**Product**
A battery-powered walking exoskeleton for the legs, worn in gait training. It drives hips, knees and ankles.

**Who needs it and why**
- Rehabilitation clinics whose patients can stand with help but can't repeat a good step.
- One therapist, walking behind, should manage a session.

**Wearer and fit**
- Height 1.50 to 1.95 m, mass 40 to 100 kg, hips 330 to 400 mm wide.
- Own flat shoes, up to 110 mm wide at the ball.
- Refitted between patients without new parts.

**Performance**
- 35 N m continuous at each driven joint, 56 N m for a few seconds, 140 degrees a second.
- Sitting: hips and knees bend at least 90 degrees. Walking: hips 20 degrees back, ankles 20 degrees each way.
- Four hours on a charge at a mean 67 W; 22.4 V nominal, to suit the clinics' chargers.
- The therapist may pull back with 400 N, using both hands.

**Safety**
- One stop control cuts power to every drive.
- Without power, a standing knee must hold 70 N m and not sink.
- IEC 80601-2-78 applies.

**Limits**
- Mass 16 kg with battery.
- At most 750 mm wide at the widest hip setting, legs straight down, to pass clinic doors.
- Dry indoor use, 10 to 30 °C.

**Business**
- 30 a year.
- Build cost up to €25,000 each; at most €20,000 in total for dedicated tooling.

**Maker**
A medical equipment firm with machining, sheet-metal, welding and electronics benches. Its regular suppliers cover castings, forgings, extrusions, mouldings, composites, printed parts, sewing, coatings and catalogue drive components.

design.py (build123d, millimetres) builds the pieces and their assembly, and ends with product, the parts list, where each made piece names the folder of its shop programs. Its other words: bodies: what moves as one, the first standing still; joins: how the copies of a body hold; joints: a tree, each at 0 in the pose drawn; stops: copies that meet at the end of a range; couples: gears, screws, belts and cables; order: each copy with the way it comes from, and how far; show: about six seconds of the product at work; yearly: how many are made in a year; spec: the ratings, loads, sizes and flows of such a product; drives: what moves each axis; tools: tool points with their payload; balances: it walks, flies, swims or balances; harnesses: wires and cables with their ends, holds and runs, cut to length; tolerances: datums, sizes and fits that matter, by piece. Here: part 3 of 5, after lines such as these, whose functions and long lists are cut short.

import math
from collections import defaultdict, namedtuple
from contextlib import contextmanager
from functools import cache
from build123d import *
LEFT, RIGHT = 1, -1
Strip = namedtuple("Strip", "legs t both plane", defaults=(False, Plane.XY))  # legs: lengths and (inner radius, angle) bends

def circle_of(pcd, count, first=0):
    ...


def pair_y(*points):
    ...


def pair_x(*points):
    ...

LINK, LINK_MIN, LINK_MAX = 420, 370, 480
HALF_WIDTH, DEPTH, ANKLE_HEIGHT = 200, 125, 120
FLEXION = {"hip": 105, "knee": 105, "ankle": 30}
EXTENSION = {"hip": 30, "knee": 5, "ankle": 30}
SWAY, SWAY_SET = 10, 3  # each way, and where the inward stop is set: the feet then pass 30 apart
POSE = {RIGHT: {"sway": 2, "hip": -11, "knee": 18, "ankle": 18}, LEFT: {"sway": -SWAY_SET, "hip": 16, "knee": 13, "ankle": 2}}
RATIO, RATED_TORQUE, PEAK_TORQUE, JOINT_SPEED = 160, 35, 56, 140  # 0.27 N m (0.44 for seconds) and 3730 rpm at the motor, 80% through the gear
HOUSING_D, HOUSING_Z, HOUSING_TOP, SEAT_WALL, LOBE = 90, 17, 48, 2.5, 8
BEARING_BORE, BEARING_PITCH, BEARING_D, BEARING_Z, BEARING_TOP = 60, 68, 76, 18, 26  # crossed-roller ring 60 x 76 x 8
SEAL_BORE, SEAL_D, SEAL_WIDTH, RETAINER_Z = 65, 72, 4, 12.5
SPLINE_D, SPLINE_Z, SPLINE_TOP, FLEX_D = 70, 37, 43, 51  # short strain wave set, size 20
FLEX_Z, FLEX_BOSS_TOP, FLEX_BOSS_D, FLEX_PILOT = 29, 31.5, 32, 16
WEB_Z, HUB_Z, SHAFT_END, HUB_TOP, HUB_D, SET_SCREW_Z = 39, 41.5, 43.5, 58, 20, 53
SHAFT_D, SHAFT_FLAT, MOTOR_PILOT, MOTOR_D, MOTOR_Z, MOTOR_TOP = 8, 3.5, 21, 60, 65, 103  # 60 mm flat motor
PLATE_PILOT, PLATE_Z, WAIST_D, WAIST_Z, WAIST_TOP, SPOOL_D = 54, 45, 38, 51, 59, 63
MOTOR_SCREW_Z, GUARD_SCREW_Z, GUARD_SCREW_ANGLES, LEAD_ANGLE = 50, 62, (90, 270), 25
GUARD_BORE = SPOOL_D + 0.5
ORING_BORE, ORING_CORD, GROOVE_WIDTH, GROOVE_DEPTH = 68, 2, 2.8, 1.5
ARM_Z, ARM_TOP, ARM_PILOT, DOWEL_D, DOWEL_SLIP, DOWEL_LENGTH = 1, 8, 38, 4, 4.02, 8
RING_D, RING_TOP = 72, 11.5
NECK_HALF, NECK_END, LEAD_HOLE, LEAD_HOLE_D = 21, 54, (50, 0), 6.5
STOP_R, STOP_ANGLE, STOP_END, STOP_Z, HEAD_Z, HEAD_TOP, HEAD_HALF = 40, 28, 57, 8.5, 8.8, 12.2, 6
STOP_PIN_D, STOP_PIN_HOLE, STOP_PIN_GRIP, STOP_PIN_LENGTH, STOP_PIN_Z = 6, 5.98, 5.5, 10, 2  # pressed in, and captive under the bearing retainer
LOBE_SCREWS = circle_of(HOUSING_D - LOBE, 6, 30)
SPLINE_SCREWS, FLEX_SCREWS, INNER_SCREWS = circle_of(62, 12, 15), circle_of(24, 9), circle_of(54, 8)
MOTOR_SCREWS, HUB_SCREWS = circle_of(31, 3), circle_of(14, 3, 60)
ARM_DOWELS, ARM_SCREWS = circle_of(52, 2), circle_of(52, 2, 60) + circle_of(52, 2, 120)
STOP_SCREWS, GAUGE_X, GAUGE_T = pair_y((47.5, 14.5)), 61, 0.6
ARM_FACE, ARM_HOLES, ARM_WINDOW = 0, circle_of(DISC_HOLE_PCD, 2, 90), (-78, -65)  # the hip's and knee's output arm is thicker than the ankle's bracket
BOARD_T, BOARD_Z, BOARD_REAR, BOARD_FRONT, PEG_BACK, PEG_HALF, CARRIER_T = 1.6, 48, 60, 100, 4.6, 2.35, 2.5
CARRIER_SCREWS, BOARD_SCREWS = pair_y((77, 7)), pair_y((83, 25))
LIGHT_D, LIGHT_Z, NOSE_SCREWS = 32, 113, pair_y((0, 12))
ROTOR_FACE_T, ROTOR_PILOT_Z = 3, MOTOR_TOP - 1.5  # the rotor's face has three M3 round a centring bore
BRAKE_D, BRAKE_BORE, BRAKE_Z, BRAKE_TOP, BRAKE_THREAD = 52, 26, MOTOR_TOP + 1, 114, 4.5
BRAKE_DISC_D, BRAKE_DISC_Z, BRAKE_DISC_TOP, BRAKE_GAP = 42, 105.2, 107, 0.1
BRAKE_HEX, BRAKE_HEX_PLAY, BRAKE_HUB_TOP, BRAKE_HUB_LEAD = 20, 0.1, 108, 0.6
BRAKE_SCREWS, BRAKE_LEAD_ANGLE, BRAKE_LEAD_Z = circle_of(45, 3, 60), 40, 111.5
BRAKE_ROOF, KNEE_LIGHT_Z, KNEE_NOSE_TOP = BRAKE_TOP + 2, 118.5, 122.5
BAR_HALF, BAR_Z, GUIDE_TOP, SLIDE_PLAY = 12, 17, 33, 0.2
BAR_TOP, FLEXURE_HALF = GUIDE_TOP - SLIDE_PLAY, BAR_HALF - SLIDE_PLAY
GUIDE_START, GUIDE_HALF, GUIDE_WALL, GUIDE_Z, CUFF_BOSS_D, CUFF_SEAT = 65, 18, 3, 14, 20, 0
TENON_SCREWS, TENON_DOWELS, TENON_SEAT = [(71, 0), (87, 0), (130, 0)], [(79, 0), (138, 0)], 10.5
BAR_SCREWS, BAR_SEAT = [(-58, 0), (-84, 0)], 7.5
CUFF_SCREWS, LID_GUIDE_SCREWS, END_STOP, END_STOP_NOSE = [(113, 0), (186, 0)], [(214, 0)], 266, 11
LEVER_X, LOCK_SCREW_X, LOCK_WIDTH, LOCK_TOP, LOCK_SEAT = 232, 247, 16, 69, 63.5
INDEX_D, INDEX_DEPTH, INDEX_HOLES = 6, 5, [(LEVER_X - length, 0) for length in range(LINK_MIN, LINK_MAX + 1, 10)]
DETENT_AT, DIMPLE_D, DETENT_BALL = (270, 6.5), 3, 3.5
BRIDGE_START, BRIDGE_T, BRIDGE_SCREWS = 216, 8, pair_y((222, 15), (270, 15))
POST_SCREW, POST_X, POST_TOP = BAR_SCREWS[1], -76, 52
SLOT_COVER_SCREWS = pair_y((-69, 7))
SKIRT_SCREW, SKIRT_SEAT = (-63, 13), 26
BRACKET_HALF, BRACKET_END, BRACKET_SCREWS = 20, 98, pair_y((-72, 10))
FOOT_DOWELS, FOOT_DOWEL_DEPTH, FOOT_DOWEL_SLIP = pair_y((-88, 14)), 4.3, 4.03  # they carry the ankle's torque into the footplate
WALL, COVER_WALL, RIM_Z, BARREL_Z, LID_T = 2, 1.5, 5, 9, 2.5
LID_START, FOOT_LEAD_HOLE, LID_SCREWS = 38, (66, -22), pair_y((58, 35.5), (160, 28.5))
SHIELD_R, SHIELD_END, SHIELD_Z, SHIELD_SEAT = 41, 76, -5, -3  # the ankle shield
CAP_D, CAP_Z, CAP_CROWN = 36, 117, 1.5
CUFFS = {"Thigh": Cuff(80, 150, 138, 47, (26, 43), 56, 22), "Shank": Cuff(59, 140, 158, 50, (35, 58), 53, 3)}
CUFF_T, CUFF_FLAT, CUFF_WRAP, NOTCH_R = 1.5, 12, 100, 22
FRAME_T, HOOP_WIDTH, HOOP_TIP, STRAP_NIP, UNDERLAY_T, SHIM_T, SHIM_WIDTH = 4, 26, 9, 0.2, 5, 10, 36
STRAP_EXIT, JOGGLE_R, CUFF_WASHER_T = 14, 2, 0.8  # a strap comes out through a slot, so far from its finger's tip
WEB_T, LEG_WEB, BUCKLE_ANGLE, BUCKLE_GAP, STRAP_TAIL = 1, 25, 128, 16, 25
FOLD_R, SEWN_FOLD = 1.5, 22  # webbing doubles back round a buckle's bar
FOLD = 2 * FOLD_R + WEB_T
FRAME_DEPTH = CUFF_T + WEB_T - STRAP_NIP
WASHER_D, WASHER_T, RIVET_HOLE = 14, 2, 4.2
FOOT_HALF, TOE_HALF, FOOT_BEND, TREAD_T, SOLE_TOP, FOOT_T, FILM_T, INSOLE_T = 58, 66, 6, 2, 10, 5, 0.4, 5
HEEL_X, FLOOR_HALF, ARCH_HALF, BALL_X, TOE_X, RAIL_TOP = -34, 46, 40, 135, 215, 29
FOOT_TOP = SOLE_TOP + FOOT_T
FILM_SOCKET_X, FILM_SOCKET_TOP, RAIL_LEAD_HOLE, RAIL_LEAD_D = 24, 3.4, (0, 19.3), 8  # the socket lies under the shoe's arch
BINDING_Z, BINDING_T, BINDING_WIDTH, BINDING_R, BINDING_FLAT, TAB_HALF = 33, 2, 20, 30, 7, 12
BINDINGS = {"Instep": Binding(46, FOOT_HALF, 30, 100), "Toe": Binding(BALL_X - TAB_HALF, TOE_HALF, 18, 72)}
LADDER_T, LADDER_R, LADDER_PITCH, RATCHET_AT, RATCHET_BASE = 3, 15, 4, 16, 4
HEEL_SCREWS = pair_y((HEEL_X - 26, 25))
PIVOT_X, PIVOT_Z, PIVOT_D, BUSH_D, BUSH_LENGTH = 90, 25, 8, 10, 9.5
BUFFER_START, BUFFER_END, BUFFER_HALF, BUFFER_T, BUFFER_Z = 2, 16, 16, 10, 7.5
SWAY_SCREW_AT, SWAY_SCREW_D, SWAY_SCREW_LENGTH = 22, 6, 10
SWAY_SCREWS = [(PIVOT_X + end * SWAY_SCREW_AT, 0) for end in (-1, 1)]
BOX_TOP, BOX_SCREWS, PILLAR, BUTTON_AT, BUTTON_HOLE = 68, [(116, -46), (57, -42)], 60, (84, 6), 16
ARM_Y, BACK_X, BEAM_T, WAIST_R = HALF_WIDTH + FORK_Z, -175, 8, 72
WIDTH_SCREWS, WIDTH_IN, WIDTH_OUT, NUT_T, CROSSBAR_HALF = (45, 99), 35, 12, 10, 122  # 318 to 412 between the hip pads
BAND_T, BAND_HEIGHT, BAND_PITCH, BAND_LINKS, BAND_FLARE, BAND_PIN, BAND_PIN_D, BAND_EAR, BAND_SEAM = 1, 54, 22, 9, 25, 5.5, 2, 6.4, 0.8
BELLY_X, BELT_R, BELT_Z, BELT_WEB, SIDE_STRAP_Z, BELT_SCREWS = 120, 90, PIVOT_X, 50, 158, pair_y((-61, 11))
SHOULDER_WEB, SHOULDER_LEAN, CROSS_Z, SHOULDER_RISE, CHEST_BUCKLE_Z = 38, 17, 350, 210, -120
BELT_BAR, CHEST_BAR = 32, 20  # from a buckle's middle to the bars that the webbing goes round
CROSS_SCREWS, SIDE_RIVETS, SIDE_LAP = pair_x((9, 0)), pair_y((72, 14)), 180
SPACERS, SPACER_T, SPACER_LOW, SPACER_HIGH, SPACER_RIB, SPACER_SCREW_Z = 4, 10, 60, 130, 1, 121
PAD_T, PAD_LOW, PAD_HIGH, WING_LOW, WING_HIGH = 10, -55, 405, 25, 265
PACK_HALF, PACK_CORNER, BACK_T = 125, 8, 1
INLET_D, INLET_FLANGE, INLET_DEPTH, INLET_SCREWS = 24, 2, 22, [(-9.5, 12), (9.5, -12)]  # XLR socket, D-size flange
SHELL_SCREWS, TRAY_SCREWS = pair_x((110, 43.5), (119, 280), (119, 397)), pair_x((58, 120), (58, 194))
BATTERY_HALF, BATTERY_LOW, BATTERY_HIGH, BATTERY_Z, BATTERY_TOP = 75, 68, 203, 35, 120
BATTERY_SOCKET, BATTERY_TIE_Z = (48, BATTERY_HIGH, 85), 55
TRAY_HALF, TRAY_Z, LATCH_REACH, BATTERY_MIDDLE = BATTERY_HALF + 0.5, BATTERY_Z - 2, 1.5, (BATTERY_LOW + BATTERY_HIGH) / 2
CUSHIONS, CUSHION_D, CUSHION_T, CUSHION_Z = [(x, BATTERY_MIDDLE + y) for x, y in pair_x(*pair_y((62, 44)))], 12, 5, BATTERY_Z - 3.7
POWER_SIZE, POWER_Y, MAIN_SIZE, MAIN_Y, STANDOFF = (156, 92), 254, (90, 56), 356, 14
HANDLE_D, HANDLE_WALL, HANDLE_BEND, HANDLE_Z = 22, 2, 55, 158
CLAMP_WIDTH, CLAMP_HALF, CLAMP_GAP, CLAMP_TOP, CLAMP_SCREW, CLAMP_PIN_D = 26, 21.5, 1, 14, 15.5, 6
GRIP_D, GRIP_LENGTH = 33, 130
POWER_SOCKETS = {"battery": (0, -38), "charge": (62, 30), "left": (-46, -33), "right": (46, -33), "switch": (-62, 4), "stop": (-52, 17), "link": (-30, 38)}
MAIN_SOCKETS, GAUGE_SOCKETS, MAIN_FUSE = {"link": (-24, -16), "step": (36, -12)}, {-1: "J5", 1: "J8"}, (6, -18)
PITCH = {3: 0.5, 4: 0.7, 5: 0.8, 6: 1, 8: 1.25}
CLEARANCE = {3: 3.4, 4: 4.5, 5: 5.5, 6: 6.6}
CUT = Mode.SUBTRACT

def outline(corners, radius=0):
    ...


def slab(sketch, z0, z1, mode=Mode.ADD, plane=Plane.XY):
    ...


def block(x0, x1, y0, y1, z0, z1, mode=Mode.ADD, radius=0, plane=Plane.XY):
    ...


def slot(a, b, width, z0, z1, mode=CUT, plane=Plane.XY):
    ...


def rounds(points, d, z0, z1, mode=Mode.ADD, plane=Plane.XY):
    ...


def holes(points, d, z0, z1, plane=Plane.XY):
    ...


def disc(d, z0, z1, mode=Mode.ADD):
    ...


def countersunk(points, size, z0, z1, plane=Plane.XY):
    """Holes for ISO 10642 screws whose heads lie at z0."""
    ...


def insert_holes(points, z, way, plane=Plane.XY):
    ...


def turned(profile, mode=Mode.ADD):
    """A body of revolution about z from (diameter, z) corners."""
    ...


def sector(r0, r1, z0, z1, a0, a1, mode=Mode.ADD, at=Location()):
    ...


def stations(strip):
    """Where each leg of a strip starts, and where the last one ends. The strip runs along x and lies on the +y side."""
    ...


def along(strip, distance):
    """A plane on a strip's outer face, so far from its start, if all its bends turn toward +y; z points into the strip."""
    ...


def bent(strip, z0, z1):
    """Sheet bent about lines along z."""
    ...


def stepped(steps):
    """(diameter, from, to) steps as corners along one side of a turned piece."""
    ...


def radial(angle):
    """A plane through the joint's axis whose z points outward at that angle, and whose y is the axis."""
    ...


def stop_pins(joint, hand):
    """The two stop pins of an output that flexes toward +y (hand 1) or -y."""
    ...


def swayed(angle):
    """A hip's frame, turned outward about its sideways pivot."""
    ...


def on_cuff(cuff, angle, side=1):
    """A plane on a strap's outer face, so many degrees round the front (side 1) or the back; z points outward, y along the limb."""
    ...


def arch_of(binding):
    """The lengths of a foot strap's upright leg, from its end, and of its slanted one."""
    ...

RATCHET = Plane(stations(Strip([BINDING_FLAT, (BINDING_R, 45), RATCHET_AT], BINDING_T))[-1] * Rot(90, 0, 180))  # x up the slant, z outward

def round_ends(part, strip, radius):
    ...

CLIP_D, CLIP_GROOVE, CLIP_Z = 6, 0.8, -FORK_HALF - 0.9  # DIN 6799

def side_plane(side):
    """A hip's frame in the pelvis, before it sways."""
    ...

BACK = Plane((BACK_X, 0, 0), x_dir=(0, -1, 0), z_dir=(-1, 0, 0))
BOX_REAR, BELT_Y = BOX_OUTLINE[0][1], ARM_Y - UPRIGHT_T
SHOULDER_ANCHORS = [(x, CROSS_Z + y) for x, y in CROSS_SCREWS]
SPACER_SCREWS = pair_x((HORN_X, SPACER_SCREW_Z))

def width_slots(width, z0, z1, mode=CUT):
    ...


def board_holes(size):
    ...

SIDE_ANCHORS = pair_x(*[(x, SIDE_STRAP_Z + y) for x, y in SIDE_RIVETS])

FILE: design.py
def make_battery_tray():
    """Stands on four legs over the handlebar; two spring arms latch the pack, which four foam pads lift past the barbs once they are spread."""
    half, floor, middle = TRAY_HALF, TRAY_Z - WALL, BATTERY_MIDDLE
    latch = [(half, BATTERY_Z), (half + WALL, BATTERY_Z), (half + WALL, BATTERY_Z + 34), (half + 3, BATTERY_Z + 36), (half + 3, BATTERY_TOP + 8), (half + 1, BATTERY_TOP + 8), (BATTERY_HALF - LATCH_REACH, BATTERY_TOP + 1.5),
             (BATTERY_HALF - LATCH_REACH, BATTERY_TOP), (half, BATTERY_TOP)]
    with BuildPart() as part:
        block(-half - WALL, half + WALL, BATTERY_LOW - WALL, BATTERY_HIGH + 1 + WALL, floor, BATTERY_Z + 40, radius=2)
        block(-half, half, BATTERY_LOW, BATTERY_HIGH + 1, TRAY_Z, BATTERY_TOP, CUT)
        block(-48, 48, BATTERY_LOW + 10, BATTERY_HIGH - 10, floor, BATTERY_Z, CUT, 10)
        for side in (1, -1):
            slot((side * 20, BATTERY_TIE_Z), (side * 54, BATTERY_TIE_Z), 24, -BATTERY_HIGH - 4, 0, plane=Plane.XZ)
        holes([(middle - 45, BATTERY_TIE_Z), (middle + 35, BATTERY_TIE_Z)], 24, -PACK_HALF, PACK_HALF, Plane.YZ)
        rounds(TRAY_SCREWS, 12, 0, floor)
        rounds(CUSHIONS, CUSHION_D + 5, CUSHION_Z - WALL, floor)
        holes(CUSHIONS, CUSHION_D + 1, CUSHION_Z, TRAY_Z)
        holes([(HANDLE_Z, BEAM_T + CLAMP_TOP)], HANDLE_D + 2, -PACK_HALF, PACK_HALF, Plane.YZ)
        insert_holes(TRAY_SCREWS, 0, 1)
        for side in (1, -1):
            slab(outline([(side * x, z) for x, z in latch]), -middle - 15, -middle + 15, plane=Plane.XZ)
    return part.part


def make_battery_cushion():
    with BuildPart() as part:
        disc(CUSHION_D, 0, CUSHION_T)  # soft urethane foam, 60 kPa when squeezed by a quarter: 27 N from four
    return part.part


def plain_board(size):
    with BuildPart() as part:
        block(-size[0] / 2, size[0] / 2, -size[1] / 2, size[1] / 2, 0, BOARD_T, radius=2)
        holes(board_holes(size), 3.2, 0, BOARD_T)
    return part.part


def make_power_board():
    with BuildPart() as part:
        add(plain_board(POWER_SIZE))
        holes([MAIN_FUSE], 2.4, 0, BOARD_T)  # the holder's peg
        holes(pair_x((MAIN_FUSE[0], POWER_SOCKETS["battery"][1])), 3.75, 0, BOARD_T)  # the battery lead
    return part.part


def make_main_board():
    return plain_board(MAIN_SIZE)


# ======== Harness ========
PAD_X = BACK_X + BACK_T
PAD_STRIP = Strip([BELT_Y - WEB_T - WAIST_R, (WAIST_R - PAD_T, 90), 21], PAD_T, True, Plane((PAD_X, 0, 0), x_dir=(0, -1, 0), z_dir=(0, 0, 1)))


def spacer_plan(grow=0):
    half = CROSSBAR_HALF - 1 + grow
    return outline([(-half, SPACER_LOW - grow), (half, SPACER_LOW - grow), (half, SPACER_HIGH + grow), (-half, SPACER_HIGH + grow)], 16 + grow)


def make_sacral_spacer():
    """A rigid grid. Up to four are screwed to the beam, and set the hip axis 124 to 164 ahead of the wearer's back"""
    with BuildPart() as part:
        slab(spacer_plan(), 0, SPACER_T)
        slab(spacer_plan(-SPACER_RIB), 0, SPACER_T, CUT)
        for x in range(-105, 106, 21):
            block(x - SPACER_RIB / 2, x + SPACER_RIB / 2, SPACER_LOW + 1, SPACER_HIGH - 1, 0, SPACER_T)
        width_slots(14 + 2 * SPACER_RIB, 0, SPACER_T, Mode.ADD)
        width_slots(14, 0, SPACER_T)
        for x, y in SPACER_SCREWS:
            block(x - 6, x + 6, y - 6, SPACER_HIGH, 0, SPACER_T)
        countersunk(SPACER_SCREWS, 4, SPACER_T, 0)
    return part.part


def make_back_pad():
    flat = PAD_STRIP.legs[0] - 2
    half = [(250, PAD_LOW), (250, WING_HIGH), (flat, WING_HIGH), (flat - 10, PAD_HIGH)]
    with BuildPart() as part:
        bent(PAD_STRIP, PAD_LOW, PAD_HIGH)
        slab(outline([*half, *[(-y, z) for y, z in reversed(half)]], 10), -200, 0, Mode.INTERSECT, Plane.YZ)
        for side in (1, -1):  # the lower edge of each wing rises toward the front
            centre = Pos(PAD_X + WAIST_R, side * PAD_STRIP.legs[0])
            edge = [(side * (180 - 90 * share), PAD_LOW + share * (WING_LOW - PAD_LOW)) for share in (-0.05, 0.2, 0.4, 0.6, 0.8, 1)]
            loft([centre * Rot(0, 0, angle) * (Plane.XZ * outline([(55, -70), (80, -70), (80, z), (55, z)])).face() for angle, z in edge], mode=CUT)
        block(PAD_X + WAIST_R, 0, -250, 250, PAD_LOW, WING_LOW, CUT)
        holes(SIDE_ANCHORS, WASHER_D + 2, PAD_X, PAD_X + PAD_T, Plane.YZ)
        slot(*SHOULDER_ANCHORS, WASHER_D + 2, PAD_X, PAD_X + PAD_T, plane=Plane.YZ)
        slab(spacer_plan(0.5), PAD_X, PAD_X + PAD_T, CUT, Plane.YZ)
    return part.part


def make_spacer_pad():
    """The one layer of foam on the spacers; a key reaches the hip-width screws through its slits"""
    with BuildPart() as part:
        slab(spacer_plan(), 0, PAD_T)
        width_slots(8, 0, PAD_T)
    return part.part


def belly_legs(start, end):
    """Webbing on the right side from x = start round to the belly, ending so far short of the middle."""
    return [BELLY_X - BELT_R - start, (BELT_R, 90), BELT_Y - WEB_T - BELT_R - end]


BELT_START, SIDE_START = -75, SIDE_RIVETS[0][0] - 12
BELT_LEGS = belly_legs(BELT_START, BELT_BAR)
BELT_STRIP = Strip([*BELT_LEGS, (FOLD_R, -180), BELT_LEGS[-1], (BELT_R + FOLD, -15), 30], WEB_T, False, Plane.XY.shift_origin((BELT_START, -BELT_Y, 0)))
SIDE_STRIP, HOOK_STRIP = (Strip([PAD_STRIP.legs[0] - SIDE_START, (WAIST_R, 90), *belly_legs(PAD_X + layer * WEB_T + WAIST_R + FOLD, -SIDE_LAP / 2)], WEB_T, False,
                                PAD_STRIP.plane.shift_origin((PAD_X, -SIDE_START, 0))) for layer in (2, 1))


def make_waist_belt():
    with BuildPart() as part:
        bent(BELT_STRIP, -BELT_WEB / 2, BELT_WEB / 2)
        holes(BELT_SCREWS, CLEARANCE[4], 0, HALF_WIDTH, Plane.XZ)
    return part.part


def belly_strap(strip):
    """The right one is faced with loop tape all along, and the left one's hooks close on it at any girth."""
    with BuildPart() as part:
        bent(strip, -BELT_WEB / 2, BELT_WEB / 2)
        holes(SIDE_RIVETS, RIVET_HOLE, -5, 0, BACK)
    return part.part


def make_side_strap():
    return belly_strap(SIDE_STRIP)


def make_hook_strap():
    return belly_strap(HOOK_STRIP)


NAPE_R, CHEST_R, BACK_TAIL = 140, 120, 60
SHOULDER_STRIP = Strip(
    [BACK_TAIL + SHOULDER_RISE - NAPE_R, (NAPE_R, 90), BELLY_X - PAD_X - NAPE_R - CHEST_R - 2 * WEB_T, (CHEST_R, 90),
     SHOULDER_RISE - CHEST_R - CHEST_BUCKLE_Z - CHEST_BAR, (FOLD_R, -180), 12, (12, 145), 85],
    WEB_T, False, Plane((PAD_X, 0, -BACK_TAIL), x_dir=(0, 0, 1), z_dir=(0, 1, 0)))
LOOP_TOP, LOOP_END = -180, -307
LOOP_SEAM = [SEWN_FOLD, (12, -28), (12, 28)]
SEAM_END = stations(Strip(LOOP_SEAM, WEB_T))[-1].position
CHEST_STRIP = Strip([*LOOP_SEAM, LOOP_TOP - SEAM_END.X - LOOP_END, (FOLD_R, 180), CHEST_BUCKLE_Z - CHEST_BAR - LOOP_END, (FOLD_R, -174), 220], WEB_T, False,
                    Plane((BELLY_X - 2 * FOLD_R - SEAM_END.Y, 0, LOOP_TOP), x_dir=(0, 0, -1), z_dir=(0, -1, 0)))


def make_shoulder_strap():
    """Its free end is pulled through the buckle's friction bar, and sets any length up to 780 from the anchor."""
    with BuildPart() as part:
        bent(SHOULDER_STRIP, -SHOULDER_WEB / 2, SHOULDER_WEB / 2)
        for ends in zip(*[circle_of(2 * CROSS_SCREWS[0][0], 2, lean) for lean in (-SHOULDER_LEAN, SHOULDER_LEAN)]):  # it leans to either shoulder
            slot(*ends, CLEARANCE[4], -5, 0, plane=BACK)
    return part.part


def make_chest_strap():
    """The belt slides in its sewn loop; its tail sets the buckle's height on the chest."""
    with BuildPart() as part:
        bent(CHEST_STRIP, -SHOULDER_WEB / 2, SHOULDER_WEB / 2)
    return part.part


def make_cross_patch():
    with BuildPart() as part:
        slab(outline([(34, 0), (0, 55), (-34, 0), (0, -55)], 10), 0, WEB_T)
        holes(CROSS_SCREWS, CLEARANCE[4], 0, WEB_T)
    return part.part


# ======== Bought parts ========
def make_ring(bore, d, z0, z1):
    with BuildPart() as part:
        disc(d, z0, z1)
        disc(bore, z0, z1, CUT)
    return part.part


def make_screw(standard, d, length):
    """ISO 4762 cap, ISO 7380 button or ISO 10642 countersunk screw."""
    cap, button = {3: 5.5, 4: 7, 5: 8.5, 6: 10}[d], min(1.9 * d, 10.5)
    head, key = {
        4762: ([(d, 0), (cap, 0), (cap, 0.9 * d), (0.9 * cap, d)], max(d - 1, 2.5)),
        7380: ([(d, 0), (button, 0), (button, 0.08 * d), (0.9 * button, 0.22 * d), (0.8 * d, 0.55 * d)], {3: 2, 4: 2.5, 5: 3, 6: 4}[d]),
        10642: ([(d, -0.62 * d), (2.24 * d, 0)], (d + 1) / 2),
    }[standard]
    top = head[-1][1]
    with BuildPart() as part:
        turned([(0, -length), (0.78 * d, -length), (d, 0.11 * d - length), *head, (0, top)])
        with BuildSketch(Plane.XY.offset(top)):
            RegularPolygon(key / 2, 6, major_radius=False)
        extrude(amount=-0.42 * d, mode=CUT)
    return part.part


def make_set_screw(d, length):
    """ISO 4026, with a flat point."""
    with BuildPart() as part:
        turned([(0, -length), (2 * d / 3, -length), (d, d / 6 - length), (d, 0), (0, 0)])
        with BuildSketch():
            RegularPolygon(d / 4, 6, major_radius=False)
        extrude(amount=-d / 2, mode=CUT)
    return part.part


def make_round(profile):
    with BuildPart() as part:
        turned([(0, profile[0][1]), *profile, (0, profile[-1][1])])
    return part.part


def make_dowel(d, length):
    return make_round([(0.8 * d, 0), (d, 0.1 * d), (d, length - 0.1 * d), (0.8 * d, length)])


# Diameter and grip; the rim of a cuff rivet's inner head bears on the hollow of the frame, 0.1 above its hole.
RIVETS = {"Strap rivet": (4, BACK_T + WEB_T + WASHER_T), "Cuff rivet": (4, CUFF_WASHER_T + FRAME_DEPTH + FRAME_T + 0.1), "Band rivet": (BAND_PIN_D, 2 * BAND_T)}


def make_rivet(d, grip):
    head = [(d, 0), (1.75 * d, 0), (1.3 * d, 0.35 * d), (0.5 * d, 0.58 * d)]
    return make_round([*[(across, -grip - z) for across, z in reversed(head)], *head])


def make_detent():
    """Its sprung ball is drawn pushed back to the bar's face"""
    with BuildPart() as part:
        disc(6, GUIDE_TOP, GUIDE_TOP + 14)
        with Locations((0, 0, BAR_TOP + DETENT_BALL / 2)):
            Sphere(DETENT_BALL / 2)
        block(-0.5, 0.5, -3, 3, GUIDE_TOP + 12.5, GUIDE_TOP + 14, CUT)
    return part.part


def make_oring():
    with BuildPart() as part:
        Torus((ORING_BORE + ORING_CORD) / 2, ORING_CORD / 2)
    return part.part


def make_e_clip():
    with BuildPart() as part:
        add(make_ring(CLIP_D, 12, 0, 0.7))
        block(0, 7, -2.6, 2.6, 0, 0.7, CUT)
    return part.part


def make_pivot_bush():
    with BuildPart() as part:
        turned([(PIVOT_D + 0.02, 1 - BUSH_LENGTH), (BUSH_D, 1 - BUSH_LENGTH), (BUSH_D, 0), (15, 0), (15, 1), (PIVOT_D + 0.02, 1)])
    return part.part


def make_pillar():
    with BuildPart() as part:
        with BuildSketch():
            RegularPolygon(3.5, 6, major_radius=False)
        extrude(amount=PILLAR)
        disc(4, 0, 9, CUT)
        disc(4, PILLAR - 9, PILLAR, CUT)
    return part.part


def make_motor_stator():
    """Flange, bearing tube and wound stack, with the tab where its leads leave."""
    with BuildPart() as part:
        turned(stepped([(MOTOR_PILOT - 0.02, MOTOR_Z - 3, MOTOR_Z), (MOTOR_D, MOTOR_Z, MOTOR_Z + 8), (24, MOTOR_Z + 8, MOTOR_Z + 12), (50, MOTOR_Z + 12, MOTOR_TOP - 5)])
               + [(SHAFT_D + 0.04, MOTOR_TOP - 5), (SHAFT_D + 0.04, MOTOR_Z - 3)])
        block(-7, 7, MOTOR_Z + 1, MOTOR_Z + 6, 25, 33, plane=radial(LEAD_ANGLE))
        holes(MOTOR_SCREWS, 4, MOTOR_Z, MOTOR_Z + 7)
    return part.part


def make_motor_rotor():
    with BuildPart() as part:
        turned([(0, SHAFT_END), (SHAFT_D - 1, SHAFT_END), (SHAFT_D - 0.02, SHAFT_END + 0.5), (SHAFT_D - 0.02, MOTOR_TOP - ROTOR_FACE_T), (51, MOTOR_TOP - ROTOR_FACE_T), (51, MOTOR_Z + 10),
                (MOTOR_D, MOTOR_Z + 10), (MOTOR_D, MOTOR_TOP - 1), (MOTOR_D - 2, MOTOR_TOP), (0, MOTOR_TOP)])
        block(SHAFT_FLAT, 5, -4, 4, HUB_Z, HUB_TOP, CUT)
        disc(3, SHAFT_END, SHAFT_END + 9, CUT)  # DIN 332 D centre hole
        disc(SHAFT_D, ROTOR_PILOT_Z - 0.3, MOTOR_TOP, CUT)
        holes(HUB_SCREWS, 3, MOTOR_TOP - ROTOR_FACE_T, MOTOR_TOP)
    return part.part


def make_brake():
    """Magnet, springs, armature and cover plate, drawn as one and released"""
    with BuildPart() as part:
        add(make_ring(BRAKE_BORE, BRAKE_D, BRAKE_Z, BRAKE_TOP))
        disc(BRAKE_DISC_D + 3, BRAKE_DISC_Z - BRAKE_GAP / 2, BRAKE_DISC_TOP + BRAKE_GAP / 2, CUT)
        holes(BRAKE_SCREWS, 3, BRAKE_TOP - BRAKE_THREAD, BRAKE_TOP)
    return part.part


def make_brake_disc():
    with BuildPart() as part:
        with BuildSketch(Plane.XY.offset(BRAKE_DISC_Z)):
            Circle(BRAKE_DISC_D / 2)
            RegularPolygon(BRAKE_HEX / 2, 6, major_radius=False, mode=CUT)
        extrude(amount=BRAKE_DISC_TOP - BRAKE_DISC_Z)
    return part.part


def make_circular_spline():
    with BuildPart() as part:
        add(make_ring(FLEX_D + 0.2, SPLINE_D - 0.02, SPLINE_Z, SPLINE_TOP))
        holes(SPLINE_SCREWS, CLEARANCE[3], SPLINE_Z, SPLINE_TOP)
    return part.part


def make_flexspline():
    with BuildPart() as part:
        turned([(FLEX_PILOT, FLEX_Z), (FLEX_BOSS_D, FLEX_Z), (FLEX_BOSS_D, FLEX_Z + 1), (FLEX_D, FLEX_Z + 1), (FLEX_D, SPLINE_TOP), (FLEX_D - 1.2, SPLINE_TOP),
                (FLEX_D - 1.2, FLEX_Z + 1.6), (FLEX_BOSS_D, FLEX_Z + 1.6), (FLEX_BOSS_D, FLEX_BOSS_TOP), (FLEX_PILOT, FLEX_BOSS_TOP)])
        holes(FLEX_SCREWS, CLEARANCE[4], FLEX_Z, FLEX_BOSS_TOP)
    return part.part


def make_wave_generator():
    with BuildPart() as part:
        add(make_ring(SHAFT_D, FLEX_D - 1.3, SPLINE_Z, SPLINE_TOP))
        disc(34, SPLINE_Z, WEB_Z, CUT)
        disc(HUB_D, HUB_Z, SPLINE_TOP, CUT)
        holes(HUB_SCREWS, CLEARANCE[3], WEB_Z, HUB_Z)
    return part.part


def make_encoder_head():
    with BuildPart() as part:
        block(RING_D / 2 + 0.4, STOP_END - 1, -HEAD_HALF, HEAD_HALF, HEAD_Z, HEAD_TOP, radius=1)
    return part.part


def make_cable_bush():
    """Lines the way of the encoder's lead through stop block and housing."""
    return make_ring(LEAD_HOLE_D - 1.5, LEAD_HOLE_D - 0.1, 0, 22)


def make_rail_bush():
    """Lines the foot lead's way through the rail, and passes its plug."""
    return make_ring(RAIL_LEAD_D - 1.5, RAIL_LEAD_D - 0.1, -7, 0)


def make_strain_gauge():
    with BuildPart() as part:
        block(-3, 3, -5, 5, 0, GAUGE_T, radius=1)
    return part.part


def make_thermistor():
    with BuildPart() as part:
        sector(MOTOR_D / 2, MOTOR_D / 2 + 1.4, MOTOR_Z + 1, MOTOR_Z + 6, -LEAD_ANGLE - 7, 7 - LEAD_ANGLE)
    return part.part


def make_force_film():
    """Heel and toe cells on one strip, with its socket between them."""
    with BuildPart() as part:
        rounds([(HEEL_X - 6, 0), (BALL_X - 25, 0)], 36, 0, FILM_T)
        block(HEEL_X, BALL_X - 25, -8, 8, 0, FILM_T)
        block(FILM_SOCKET_X, FILM_SOCKET_X + 5, -3, 3, FILM_T, FILM_SOCKET_TOP + FILM_T)  # Molex PicoBlade, 3 pins
    return part.part


def make_clamp_lever():
    """Its dog point enters an index hole, and the shoulder behind it presses the bar into the guide."""
    with BuildPart() as part:
        turned([(0, BAR_TOP - 3), (INDEX_D - 1.2, BAR_TOP - 3), (INDEX_D - 0.2, BAR_TOP - 2.5), (INDEX_D - 0.2, BAR_TOP), (8, BAR_TOP), (8, LOCK_TOP + 2),
                (11, LOCK_TOP + 2), (11, 76), (14, 76), (13, 89), (10, 91), (0, 91)])
        for x, z, width, height in ((3, 84, 8, 8), (38, 92, 6, 4.5)):
            with BuildSketch(Plane.YZ.offset(x)):
                with Locations((0, z)):
                    RectangleRounded(width, height, 2)
        loft()
    return part.part


def make_knob():
    with BuildPart() as part:
        with BuildSketch(Plane.XZ):
            with BuildLine():
                crown = ThreePointArc((32, 16), (20, 30), (0, 35))
                Polyline(crown @ 1, (0, -6), (3, -6), (3, 0), (11, 0), (11, 9), (30, 11), crown @ 0)
            make_face()
        revolve(axis=Axis.Z)
        for angle in range(0, 360, 45):
            slab(outline([(6, 36), (6, 33.5), (20, 28), (30, 15), (34, 15), (34, 36)]), -1, 1, CUT, radial(angle))
    return part.part


def make_grip():
    with BuildPart() as part:
        turned([(0, -GRIP_LENGTH), (GRIP_D + 4, -GRIP_LENGTH), (GRIP_D + 4, 4 - GRIP_LENGTH), (GRIP_D - 1, 7 - GRIP_LENGTH), (GRIP_D + 2, -GRIP_LENGTH / 2), (GRIP_D, 0), (GRIP_D, 14), (0, 14)])
        revolve(part.faces().sort_by(Axis.Z)[-1], Axis((24, 0, 14), (0, 1, 0)), 70)
        tip = part.faces().filter_by(GeomType.PLANE).sort_by(Axis.Z)[-1]
        extrude(tip, 14)
        fillet(part.faces().filter_by(GeomType.PLANE).sort_by(Axis.Z)[-1].edges(), 9)
        disc(HANDLE_D, -GRIP_LENGTH, 0, CUT)
        sector(GRIP_D / 2 - 0.8, GRIP_D, 1, 2.2, 0, 360, CUT)  # the seam under the curved end
    return part.part


def webbing_bars(web, bars):
    """Opens each end of a buckle round the bar, at (x, z), that the webbing doubles back on."""
    for x, z in bars:
        block(x - math.copysign(FOLD, x), 3 * x, -web / 2 - 0.5, web / 2 + 0.5, -15, 15, CUT)
        rounds([(x, z)], 2 * FOLD_R, -web / 2 - 1, web / 2 + 1, plane=Plane.XZ)


def leg_bar(cuff):
    """Where a leg buckle's bars lie, along the strap's outer face and above it."""
    x, y = circle_of(2 * (cuff.radius + WEB_T + FOLD_R), 1, math.degrees(BUCKLE_GAP / cuff.radius))[0]
    return y, x - cuff.radius - WEB_T


def make_leg_buckle():
    """Curved to the limb; x along the webbing, z outward."""
    radius, half = 68, LEG_WEB / 2 + 3.5
    with BuildPart() as part:
        sector(radius - 3, radius + 6, -half, half, 71, 109, at=Pos(0, 0, -radius) * Rot(90, 0, 0))
        webbing_bars(LEG_WEB, pair_x((leg_bar(CUFFS["Thigh"])[0], 0)))
        holes(pair_y((0, LEG_WEB / 2 + 7)), 14, -10, 10)
        block(7, 8, -20, 20, 4, 10, CUT)
    return part.part


def make_strap_clip():
    """Keeps the spare length on top of the strap."""
    with BuildPart() as part:
        block(-11, 11, -LEG_WEB / 2 - 14, LEG_WEB / 2 + 8, -WEB_T - 2, FOLD + 2.5, radius=3)
        chamfer(part.edges().group_by(Axis.Z)[-1], 1.5)
        for z in (0, FOLD):
            block(-12, 12, -40, LEG_WEB / 2, z - WEB_T, z, CUT)
        holes([(0, -LEG_WEB / 2 - 7)], 5, FOLD + 1.7, FOLD + 3)
        block(-12, 12, LEG_WEB / 2 + 2, LEG_WEB / 2 + 3, FOLD + 1.5, FOLD + 3, CUT)  # the hinge of its flap
    return part.part


def make_flat_buckle(web, bar, step=0):
    """For webbing that runs along x on z = 0, and so much higher at its -x end."""
    with BuildPart() as part:
        block(-bar - 8, bar + 8, -web / 2 - 5, web / 2 + 5, -3, 9, radius=4)
        chamfer(part.edges().group_by(Axis.Z)[-1], 2)
        webbing_bars(web, [(bar, WEB_T + FOLD_R), (-bar, WEB_T + FOLD_R + step)])
        holes(pair_y((0, web / 2 + 14)), 24, -3, 9)
        block(-11, -10, -web, web, 7, 9, CUT)
    return part.part

def make_foot_buckle():
    """A base between two cheeks, with the pawl and the ring-shaped ratchet lever above the ladder."""
    half, ladder = BINDING_WIDTH / 2 + 0.3, RATCHET_BASE + LADDER_T
    with BuildPart() as part:
        slab(outline([(-11, 0), (11, 0), (22, 6), (18, 17), (-16, 15), (-20, 6)], 2), -half - 2.5, half + 2.5, plane=Plane.XZ)
        block(-25, 25, -half, half, RATCHET_BASE, 20, CUT)
        block(-25, -11, -half, half, 0, 20, CUT)
        slab(outline([(-18, 11), (-8, ladder), (-2, ladder), (-2, 13), (-18, 14)]), -half, half, plane=Plane.XZ)
        rounds([(11, ladder + 5)], 9, -half, half, plane=Plane.XZ)
        lever = Plane((15, 0, 15), x_dir=(6, 0, 1), z_dir=(-1, 0, 6))
        rounds([(0, 0)], 30, 0, 4, plane=lever)
        sector(6, 11, 1.5, 4, 0, 360, CUT, lever.location)
        disc(4, 0, RATCHET_BASE, CUT)
    return part.part


def make_ladder(binding):
    """The toothed strap from the left tab through the ratchet, with 70 to spare."""
    upright, slant = arch_of(binding)
    upright += (BINDING_T + RATCHET_BASE) * math.sqrt(2) + (BINDING_R - LADDER_R) * math.tan(math.radians(22.5))
    start = Plane((binding.half + LADDER_T, binding.height + BINDING_WIDTH / 2, 0), x_dir=(0, -1, 0), z_dir=(0, 0, -1))
    strip = Strip([upright, (LADDER_R, 45), slant + 8, (BINDING_R, 40), 30], LADDER_T, False, start)
    with BuildPart() as tooth:
        slab(outline([(-1.5, -0.5), (2, -0.5), (-1.5, 1.2)]), 2 - BINDING_WIDTH / 2, BINDING_WIDTH / 2 - 2, plane=Plane.XZ)
    with BuildPart() as part:
        bent(strip, -BINDING_WIDTH / 2, BINDING_WIDTH / 2)
        round_ends(part, strip, 9)
        holes([(0, 0)], CLEARANCE[4], 0, LADDER_T, along(strip, BINDING_WIDTH / 2))
        with Locations(*[along(strip, distance) for distance in range(26, round(upright + slant) + 60, LADDER_PITCH)]):
            add(tooth.part, mode=CUT)
    return part.part


MOUNT_HEIGHT = 4


def make_tie_mount():
    with BuildPart() as part:
        block(-6, 6, -6, 6, 0, MOUNT_HEIGHT, radius=1)
        block(-2, 2, -6, 6, 1, 2.8, CUT)
    return part.part


def make_battery():
    with BuildPart() as part:
        block(-BATTERY_HALF, BATTERY_HALF, BATTERY_LOW, BATTERY_HIGH, BATTERY_Z, BATTERY_TOP, radius=6)
        x, y, z = BATTERY_SOCKET
        holes([(x + pin, z) for pin in (-5.5, 5.5)], 4.5, -y, 10 - y, Plane.XZ)  # Amass XT90
        handle = [(58, 0), (42, 17), (-42, 17), (-58, 0), (-56, 0), (-41, 15.5), (41, 15.5), (56, 0)]
        slab(outline([(x, BATTERY_TOP + z) for x, z in handle]), -137, -117, plane=Plane.XZ)
    return part.part


def make_stop_button():
    with BuildPart() as part:
        turned([(0, -30), (22, -30), (22, 0), (29, 0), (29, 6), (18, 6), (18, 14), (38, 14), (38, 21), (26, 26), (0, 27)])
    return part.part


def make_charge_inlet():
    with BuildPart() as part:
        block(-13, 13, -15.5, 15.5, 0, INLET_FLANGE, radius=3.5)
        disc(INLET_D - 0.4, -INLET_DEPTH, 0)
        sector(8, 9.7, -12, INLET_FLANGE, 0, 360, CUT)
        holes(circle_of(8, 4, 180)[:3], 2.5, -12, INLET_FLANGE)
        holes(INLET_SCREWS, CLEARANCE[3], 0, INLET_FLANGE)
    return part.part


STEP_BUTTON = [(BUTTON_HOLE, -3), (BUTTON_HOLE, 0), (24, 0), (22, 2.5), (14, 2.5), (13, 4)]


def make_main_switch():
    with BuildPart() as part:
        block(-9.5, 9.5, -6.35, 6.35, -11, 0)
        block(-10.5, 10.5, -7.5, 7.5, 0, 2)
        slab(outline([(-8.3, 2), (8.3, 2), (8.3, 5), (0, 3.2), (-8.3, 3)]), -5, 5, plane=Plane.XZ)
        for x in (-3.5, 3.5):
            block(x - 0.4, x + 0.4, -2.4, 2.4, -17.1, -11)
    return part.part


# ======== Places, in the order of assembly ========
PLACES, BODIES = defaultdict(list), defaultdict(list, pelvis=[])
JOINS, JOINTS, STOPS, COUPLES, DRIVES, TOOLS, LOADS = [], [], [], [], [], [], []
STEPS = [[]]
UP, DOWN = (0, 0, 1), (0, 0, -1)
SIDE_NAME = {RIGHT: "right", LEFT: "left"}


def point(frame, *xyz):
    return [round(v, 3) for v in (frame * Pos(*xyz)).position]


def way(frame, *xyz):
    return [round(v, 6) for v in (frame * Pos(*xyz)).position - frame.position]


def copy_of(piece, body, place):
    PLACES[piece].append(place)
    name = f"{piece}-{len(PLACES[piece])}"
    BODIES[body].append(name)
    return name


def put(names, frame, comes=UP, travel=60):
    """comes: a side, a list of moves from the place outward, or how a limp piece is laid."""
    if isinstance(comes, str):
        how = {"in_place": comes}
    elif isinstance(comes, list):
        how = {"path": [way(frame, *move) for move in comes]}
    else:
        how = {"from": way(frame, *comes), "travel": travel}
    STEPS[-1].append({"put": names, **how})


def fit(piece, body, place, comes=UP, travel=60, **joins):
    """One copy and its step; it comes from that side of its own frame. joins: glue=copy, press=copy and so on."""
    name = copy_of(piece, body, place)
    put([name], place, comes, travel)
    JOINS.extend([name, other, kind] for kind, other in joins.items())
    return name


def fasten(piece, body, frame, points, z, side=1, travel=40, **joins):
    """Like fasteners at points on the level z of a frame, coming from above (side 1) or below."""
    names = [copy_of(piece, body, frame * Pos(x, y, z) * Rot(90 - 90 * side, 0, 0)) for x, y in points]
    put(names, frame, (0, 0, side), travel)
    JOINS.extend([name, other, kind] for name in names for kind, other in joins.items())
    return names


def anchor(fastener, body, frame, points, z, side):
    """A screw or rivet with a broad washer, through a strap whose face lies at z."""
    fasten("Strap washer", body, frame, points, z, side, 15)
    fasten(fastener, body, frame, points, z + side * WASHER_T, side)


@contextmanager
def group(name, frame, comes=UP, travel=130):
    """What is fitted inside is built aside first, then put as one."""
    STEPS.append([])
    yield
    steps = STEPS.pop()
    STEPS[-1].append({"group": name, "steps": steps})
    put(["@" + name], frame, comes, travel)


def with_inserts(piece, body, frame, points, z, side, comes=UP, travel=130, plane=Plane.XY):
    with group(f"{piece} {len(PLACES[piece]) + 1}", frame, comes, travel):
        name = fit(piece, body, frame)
        fasten("Insert M3", body, frame * plane.location, points, z, side, 10, press=name)
    return name


def leg_frames(side):
    """Each joint's housing and output frame in the pelvis, and its hand: 1 where it flexes toward its own +y."""
    frames, case = {}, side_plane(side).location * swayed(POSE[side]["sway"])
    for joint, hand in (("hip", side), ("knee", -side), ("ankle", side)):
        output = case * Rot(0, 0, -hand * POSE[side][joint])
        frames[joint], case = (case, output, hand), output * Pos(-LINK, 0, 0)
    return frames


def foot_frame(side):
    return Plane((-ANKLE_HEIGHT, 0, ARM_Z - FOOT_HALF), x_dir=(0, side, 0), z_dir=(1, 0, 0)).location


STANCE = (leg_frames(LEFT)["ankle"][1] * foot_frame(LEFT)).inverse()
PELVIS = Pos(-STANCE.position.X, -STANCE.position.Y, 0) * STANCE
PACK = PELVIS * BACK.location
Joint = namedtuple("Joint", "name kind side case output hand upper lower copies")


def joint_of(side, kind):
    case, output, hand = leg_frames(side)[kind]
    upper, lower = {"hip": ("hip drive", "upper thigh"), "knee": ("lower thigh", "upper shank"), "ankle": ("lower shank", "foot")}[kind]
    name = SIDE_NAME[side]
    return Joint(f"{name} {kind}", kind, side, PELVIS * case, PELVIS * output, hand, f"{name} {upper}", f"{name} {lower}", {})


LEGS = {side: [joint_of(side, kind) for kind in ("hip", "knee", "ankle")] for side in (RIGHT, LEFT)}


def on_flank(flank):
    """A gauge's place on the flexure's neutral plane for sideways bending; the two half bridges add for torque and cancel for pull."""
    return Plane((GAUGE_X, flank * FLEXURE_HALF, (HOUSING_Z + GUIDE_TOP) / 2), x_dir=(1, 0, 0), z_dir=(0, flank, 0)).location


def build_brake(j, rotor):
    """The hub goes on the rotor, and the brake, screwed into its carrier on the bench, is lowered over it."""
    case, c = j.case, j.copies
    fit("Brake hub", rotor, case)
    fasten("Button screw M3x8", rotor, case, HUB_SCREWS, BRAKE_HUB_TOP)
    with group(f"{j.name} brake", case):
        c["guard"] = fit("Brake carrier", j.upper, case)
        fasten("Insert M3", j.upper, case, NOSE_SCREWS, KNEE_LIGHT_Z, 1, 10, press=c["guard"])
        c["brake"] = copy_of("Brake", j.upper, case)
        put([c["brake"], copy_of("Brake disc", rotor, case)], case, DOWN, 80)
        fasten("Button screw M3x6", j.upper, case, BRAKE_SCREWS, BRAKE_ROOF)


def build_drive(j):
    """One joint module, from the bare housing to its boards and output arm."""
    case, out, rotor, c = j.case, j.output, f"{j.name} rotor", j.copies
    c["housing"] = fit("Hip housing" if j.kind == "hip" else "Housing", j.upper, case)
    if j.kind == "hip":
        for side in (1, -1):
            fasten("Pivot bush", j.upper, case * Plane.XZ.location, [(PIVOT_X, PIVOT_Z)], side * NECK_HALF, side, press=c["housing"])  # sold oversize
    fit("Circular spline", j.upper, case, DOWN)
    fasten("Cap screw M3x10", j.upper, case, SPLINE_SCREWS, SPLINE_Z, -1)
    with group(f"{j.name} output", case, DOWN):
        flange = fit("Output flange", j.lower, out)
        fasten("Dowel 4x8", j.lower, out, ARM_DOWELS, ARM_TOP + DOWEL_LENGTH / 2, -1, press=flange)
        put([copy_of("Bearing inner ring", j.lower, out), copy_of("Bearing outer ring", j.upper, case)], case)
        fit("Inner retainer", j.lower, out)
        fasten("Sunk screw M3x10", j.lower, out, INNER_SCREWS, FLEX_Z)
        flexspline = fit("Flexspline", j.lower, out)
        fasten("Cap screw M4x10", j.lower, out, FLEX_SCREWS, FLEX_BOSS_TOP)
    with group(f"{j.name} retainer", case, DOWN):
        fit("Lip seal", j.upper, case, DOWN, press=fit("Bearing retainer", j.upper, case))  # sold oversize
    fasten("Sunk screw M3x10", j.upper, case, LOBE_SCREWS, RETAINER_Z, -1)
    fit("O-ring", j.upper, case * Pos(0, 0, HOUSING_TOP - GROOVE_DEPTH / 2))
    with group(f"{j.name} motor", case):
        c["stator"], c["rotor"] = copy_of("Motor stator", j.upper, case), copy_of("Motor rotor", rotor, case)
        put([c["stator"], c["rotor"]], case)
        fit("Shaft hub", rotor, case, DOWN)
        fasten("Button screw M3x8", rotor, case, [(0, 0)], HUB_Z, -1)
        fasten("Set screw M4x5", rotor, case * radial(0).location, [(0, SET_SCREW_Z)], SHAFT_FLAT + 5)
        fit("Motor plate", j.upper, case, DOWN)
        fasten("Cap screw M4x20", j.upper, case, MOTOR_SCREWS, MOTOR_SCREW_Z, -1)
        generator = fit("Wave generator", rotor, case, DOWN)
        fasten("Button screw M3x10", rotor, case, HUB_SCREWS, WEB_Z, -1)
    fasten("Sunk screw M3x8", j.upper, case, LOBE_SCREWS, WAIST_Z)
    fit("Encoder ring", j.lower, out, DOWN, glue=flange)
    stop = fit("Stop block", j.upper, case, DOWN)
    fasten("Sunk screw M5x16", j.upper, case, STOP_SCREWS, STOP_Z, -1)
    c["encoder"] = fit("Encoder head", j.upper, case, DOWN, glue=stop)
    fit("Cable bush", j.upper, case * Pos(*LEAD_HOLE, HEAD_TOP + 0.2), travel=22, glue=c["housing"])
    c["gauges"] = {flank: fit("Strain gauge", j.upper, case * on_flank(flank), travel=15, glue=c["housing"]) for flank in (1, -1)}
    with group(f"{j.name} arm", out, DOWN):
        c["arm"] = fit("Ankle bracket" if j.kind == "ankle" else "Output arm", j.lower, out)
        pins = fasten("Dowel 6x10", j.lower, out, stop_pins(j.kind, j.hand), STOP_PIN_Z, press=c["arm"])
        if j.kind == "ankle":
            fasten("Dowel 4x8", j.lower, out, FOOT_DOWELS, ARM_Z + DOWEL_LENGTH / 2, -1, press=c["arm"])
    fasten("Sunk screw M5x16", j.lower, out, ARM_SCREWS, ARM_Z if j.kind == "ankle" else ARM_FACE, -1)
    if j.kind != "ankle":
        c["thermistor"] = fit("Thermistor", j.upper, case, (1, 0, 0), 20, glue=c["stator"])
    if j.kind == "knee":
        build_brake(j, rotor)
    else:
        c["guard"] = with_inserts("Rotor guard", j.upper, case, NOSE_SCREWS, LIGHT_Z, 1)
    for angle in GUARD_SCREW_ANGLES:
        fasten("Button screw M3x6", j.upper, case * radial(angle).location, [(0, GUARD_SCREW_Z)], GUARD_BORE / 2 + WALL)
    c["light"] = fit("Light board", j.upper, case * Pos(0, 0, KNEE_LIGHT_Z if "brake" in c else LIGHT_Z))
    c["carrier"] = with_inserts("Board carrier", j.upper, case, BOARD_SCREWS, BOARD_Z, 1)
    fasten("Button screw M3x8", j.upper, case, CARRIER_SCREWS, GUIDE_TOP + CARRIER_T)
    c["board"] = fit("Drive board", j.upper, case * Pos(0, 0, BOARD_Z))
    fasten("Button screw M3x6", j.upper, case, BOARD_SCREWS, BOARD_Z + BOARD_T)

    angle, axis = POSE[j.side][j.kind], way(case, 0, 0, -j.hand)
    ends = [FLEXION[j.kind] - angle, -EXTENSION[j.kind] - angle]
    JOINTS.append({"name": j.name, "type": "hinge", "on": j.upper, "moves": j.lower, "at": point(case, 0, 0, (BEARING_Z + BEARING_TOP) / 2), "axis": axis, "range": sorted(ends)})
    JOINTS.append({"name": rotor, "type": "hinge", "on": j.upper, "moves": rotor, "at": point(case, 0, 0, MOTOR_Z + 15), "axis": axis})
    STOPS.extend({"joint": j.name, "at": end, "between": [pin, stop]} for end, pin in zip(ends, pins))
    COUPLES.append({"follows": rotor, "drive": j.name, "ratio": -RATIO, "between": [generator, flexspline], "unit": True})
    DRIVES.append({"joint": j.name, "by": [c["stator"], c["rotor"]], "rated": RATED_TORQUE, "peak": PEAK_TORQUE, "speed": JOINT_SPEED, "brake": "brake" in c})


def build_link(above, j, limb):
    """The slide bar on the joint above, and the next joint with its guide slid over it."""
    bar = fit("Slide bar", above.lower, above.output)
    fasten("Cap screw M5x16", above.lower, above.output, BAR_SCREWS, BAR_SEAT, -1)
    above.copies["post"] = fit("Cable post", above.lower, above.output)
    fasten("Button screw M5x8", above.lower, above.output, [POST_SCREW], BAR_TOP + WALL)
    with group(f"{j.name} section", j.case, (-1, 0, 0), 160):
        build_drive(j)
        fasten("Dowel 4x8", j.upper, j.case, TENON_DOWELS, HOUSING_Z + DOWEL_LENGTH / 2, -1, press=j.copies["housing"])
        j.copies["guide"] = fit("Link guide", j.upper, j.case, DOWN)
        fasten("Cap screw M5x16", j.upper, j.case, TENON_SCREWS, TENON_SEAT, -1)
        fit("Guide bridge", j.upper, j.case)
        fasten("Sunk screw M3x12", j.upper, j.case, BRIDGE_SCREWS, GUIDE_TOP + BRIDGE_T)
        j.copies["lock"] = fit("Lock block", j.upper, j.case)
        fasten("Cap screw M5x30", j.upper, j.case, [(LOCK_SCREW_X, 0)], LOCK_SEAT)
    stop, = fasten("Sunk screw M5x16", j.upper, j.case, [(END_STOP, 0)], RIM_Z, -1)
    fasten("Detent", j.upper, j.case, [DETENT_AT], 0)
    name, ends = f"{SIDE_NAME[j.side]} {limb}", [LINK_MIN - LINK, LINK_MAX - LINK]
    j.copies["lever"] = copy_of("Clamp lever", f"{name} lever", j.case * Pos(LEVER_X, 0, 0) * Rot(0, 0, 90 * j.side))
    JOINTS.append({"name": f"{name} length", "type": "slide", "on": above.lower, "moves": j.upper, "at": point(j.case, LEVER_X, 0, (BAR_Z + BAR_TOP) / 2),
                   "axis": way(j.case, -1, 0, 0), "range": ends, "after": {f"{name} lock": 1080}, "holds_by": [j.copies["lever"], bar], "lifted": True})
    JOINTS.append({"name": f"{name} lock", "type": "screw", "on": j.upper, "moves": f"{name} lever", "at": point(j.case, LEVER_X, 0, GUIDE_TOP + BRIDGE_T / 2),
                   "axis": way(j.case, *UP), "pitch": PITCH[8], "range": [0, 1080]})  # three turns lift the dog clear; it has no stop there and can be wound right out
    STOPS.extend({"joint": f"{name} length", "at": end, "between": [stop, bar]} for end in ends)


def build_foot(j):
    foot, body, c = j.output * foot_frame(j.side), j.lower, j.copies
    with group(body, j.output, DOWN):
        plate = c["plate"] = fit(f"{SIDE_NAME[j.side].title()} footplate", body, foot)
        fasten("Rail bush", body, foot * Plane.XZ.location, [RAIL_LEAD_HOLE], -j.side * FOOT_HALF, -j.side, 10, glue=plate)
        fit("Heel cup", body, foot)
        fasten("Sunk screw M3x8", body, foot, HEEL_SCREWS, FOOT_TOP + 4)
        c["film"] = fit("Force film", body, foot * Pos(0, 0, FOOT_TOP), glue=plate)  # on peelable tape
        sole = fit("Sole", body, foot, DOWN, glue=plate)
        fit("Tread", body, foot, DOWN, glue=sole)
        fit("Toe pad", body, foot, glue=sole)
    c["foot screw"], _ = fasten("Sunk screw M6x12", body, j.output, BRACKET_SCREWS, ARM_Z - FOOT_T, -1)
    for name, binding in BINDINGS.items():
        middle = foot * Pos(0, j.side * (FOOT_HALF - binding.half), 0)
        top = middle * Pos(binding.x, 0, BINDING_Z) * Rot(0, binding.lean, 0) * Plane((0, 0, binding.height), x_dir=(0, 1, 0), z_dir=(-1, 0, 0)).location
        with group(f"{body} {name} binding", top, (0, -1, 0)):
            strap = fit(f"{name} strap", body, top)
            put([copy_of("Foot buckle", body, top * RATCHET.location), copy_of(f"{name} ladder", body, top)], top * RATCHET.location)
            fasten("Button screw M4x6", body, top * RATCHET.location, [(0, 0)], -BINDING_T, -1)
            fit("Strap pad", body, top, (0, 1, 0), 120, sew=strap)
        for screw, face in (("Button screw M4x8", binding.half + BINDING_T), ("Button screw M4x10", -binding.half - LADDER_T)):
            anchor(screw, body, middle * Plane.XZ.location, [(binding.x, BINDING_Z)], face, 1 if face > 0 else -1)
    TOOLS.append({"on": plate, "at": point(foot, 50, 0, FOOT_TOP), "payload_kg": 1.5})  # a 100 kg wearer's foot
    if j.side == RIGHT:
        LOADS.append({"on": plate, "newtons": round(PEAK_TORQUE / 0.13), "at": point(foot, 130, 0, FOOT_TOP), "way": way(foot, *DOWN)})


def close_barrel(j):
    screw, seat = ("Sunk screw M3x8", KNEE_NOSE_TOP) if j.kind == "knee" else ("Button screw M3x8", CAP_Z)
    fasten(screw, j.upper, j.case, NOSE_SCREWS, seat)
    fit("Joint cap", j.upper, j.case, snap=j.copies["cover"])
    body, frame, base = (j.upper, j.case * Pos(0, 0, SHIELD_Z - ARM_Z), "shield") if j.kind == "ankle" else (j.lower, j.output * Pos(0, 0, ARM_FACE - ARM_Z), "arm")
    fit("Joint pad", body, frame, DOWN, 20, glue=j.copies[base])
    if j.kind == "knee":
        fit("Calf pad", body, frame, DOWN, 20, glue=j.copies[base])


def close_link(above, j, cover):
    with_inserts("Slotted cover " + "AB"[above.hand > 0], above.lower, above.output, SLOT_COVER_SCREWS, BAR_TOP, -1)
    fasten("Cap screw M3x20", above.lower, above.output, SLOT_COVER_SCREWS, BAR_Z, -1)
    fasten("Button screw M3x16", above.lower, above.output * Plane.XZ.location, [SKIRT_SCREW], -above.hand * SKIRT_SEAT, -above.hand)
    j.copies["cover"] = with_inserts(cover, j.upper, j.case, LID_SCREWS, RIM_Z, -1)
    if j.kind == "ankle":
        j.copies["shield"] = fit("Ankle shield", j.upper, j.case, DOWN, 12)
        fasten("Sunk screw M3x12", j.upper, j.case, LID_SCREWS[:2], SHIELD_SEAT, -1)
        insole = j.output * foot_frame(j.side) * Pos(0, 0, FOOT_TOP + INSOLE_T / 2) * Rot(90 - 90 * j.side, 0, 0)
        fit("Insole", j.lower, insole, [(0, 0, 15 * j.side), (280, 0, 0)], glue=j.copies["plate"])
    fasten("Sunk screw M3x8", j.upper, j.case, LID_SCREWS[2:] if j.kind == "ankle" else LID_SCREWS, RIM_Z - LID_T, -1)
    close_barrel(j)
    put([j.copies["lever"]], j.case)


def build_cuff(j, limb):
    """Riveted on the bench, then screwed to the guide's bosses. The two halves of each buckle are drawn as one"""
    cuff, body = CUFFS[limb], j.upper
    seat = j.case * Plane((cuff.middle, 0, CUFF_SEAT + FRAME_DEPTH), x_dir=(0, 1, 0), z_dir=(-1, 0, 0)).location
    front = seat * Rot(0, 90 - 90 * j.side, 0)
    levels = [front * Pos(0, 0, z) for z in (cuff.strap_z, -cuff.strap_z)]
    with group(f"{j.name} cuff", seat, (0, 1, 0), 15):
        pad = fit(f"{limb} cuff", body, seat)
        for level in levels:
            buckle = fit("Leg buckle", body, level * on_cuff(cuff, BUCKLE_ANGLE).offset(leg_bar(cuff)[1]).location, travel=15)
            fit(f"{limb} front strap", body, level, "threaded", sew=buckle)
            strap = fit(f"{limb} back strap", body, level, "threaded")
            fit("Strap clip", body, level * on_cuff(cuff, 180).location * Pos(CUFF_FLAT, 0, 0) * Rot(0, 0, 90 + 90 * j.side), (0, 1, 0), 42, clamp=strap)
        frame = fit(f"{limb} cuff frame", body, seat, [(0, 20, 0), (0, 0, 160)])
        for place in [level * on_cuff(cuff, angle, side).offset(-WEB_T).location for level in levels for side in (1, -1) for angle in cuff.rivets]:
            fit("Washer M4", body, place, travel=10)
            fit("Cuff rivet", body, place * Pos(0, 0, CUFF_WASHER_T), travel=10)
    screws = [copy_of("Sunk screw M5x16", body, j.case * Pos(x, y, CUFF_SEAT - FRAME_T) * Rot(180, 0, 0)) for x, y in CUFF_SCREWS]
    put(screws, j.case, [(0, 0, -40), (130, 0, 0), (0, 120, 0)])
    for layer, z in (("underlay", 0), ("liner", 0), ("shim", cuff.strap_z)):
        pad = fit(f"{limb} {layer}", body, seat * Pos(0, 0, z), (0, 1, 0), 20, glue=pad)
    if j.side == RIGHT:
        LOADS.append({"on": frame, "newtons": round(1000 * PEAK_TORQUE / (LINK - cuff.middle)), "way": way(front, 1, 0, 0)})


def flipped(side, z):
    """For a piece of the left side that serves the right when turned over about the fore-and-aft line at height z."""
    return PELVIS * Pos(0, 0, z) * Rot(90 - 90 * side, 0, 0)


def sided(side, points):
    return [(x, side * y) for x, y in points]


TRUNK = {}
ARM_TIE, TRAY_TIES, PLATE_TIE = (PIVOT_X, -68), [(195, 60), (120, 60)], (92, 292)


def build_sway_stops(side, hip):
    """Two set screws with locking patches, turned through the upright's window, end the sway anywhere in its range; both run in, they lock it."""
    def tip(angle):
        return PIVOT_Z - (PIVOT_Z - HOUSING_Z) / math.cos(math.radians(angle)) - (SWAY_SCREW_AT + SWAY_SCREW_D / 3) * math.tan(math.radians(angle))

    name = f"{SIDE_NAME[side]} hip stop"
    for at, body, angle in zip(SWAY_SCREWS, (name, "pelvis"), (SWAY_SET, SWAY)):
        fasten("Set screw M6x10", body, hip, [at], tip(angle) - SWAY_SCREW_LENGTH, -1)
    TRUNK[side, "stop out"] = {name: math.ceil(360 * (tip(SWAY_SET) - tip(SWAY)) / PITCH[SWAY_SCREW_D])}
    JOINTS.append({"name": name, "type": "screw", "on": "pelvis", "moves": name, "at": point(hip, *SWAY_SCREWS[0], BUFFER_Z + 2), "axis": way(hip, *DOWN),
                   "pitch": PITCH[SWAY_SCREW_D], "range": [0, TRUNK[side, "stop out"][name]]})
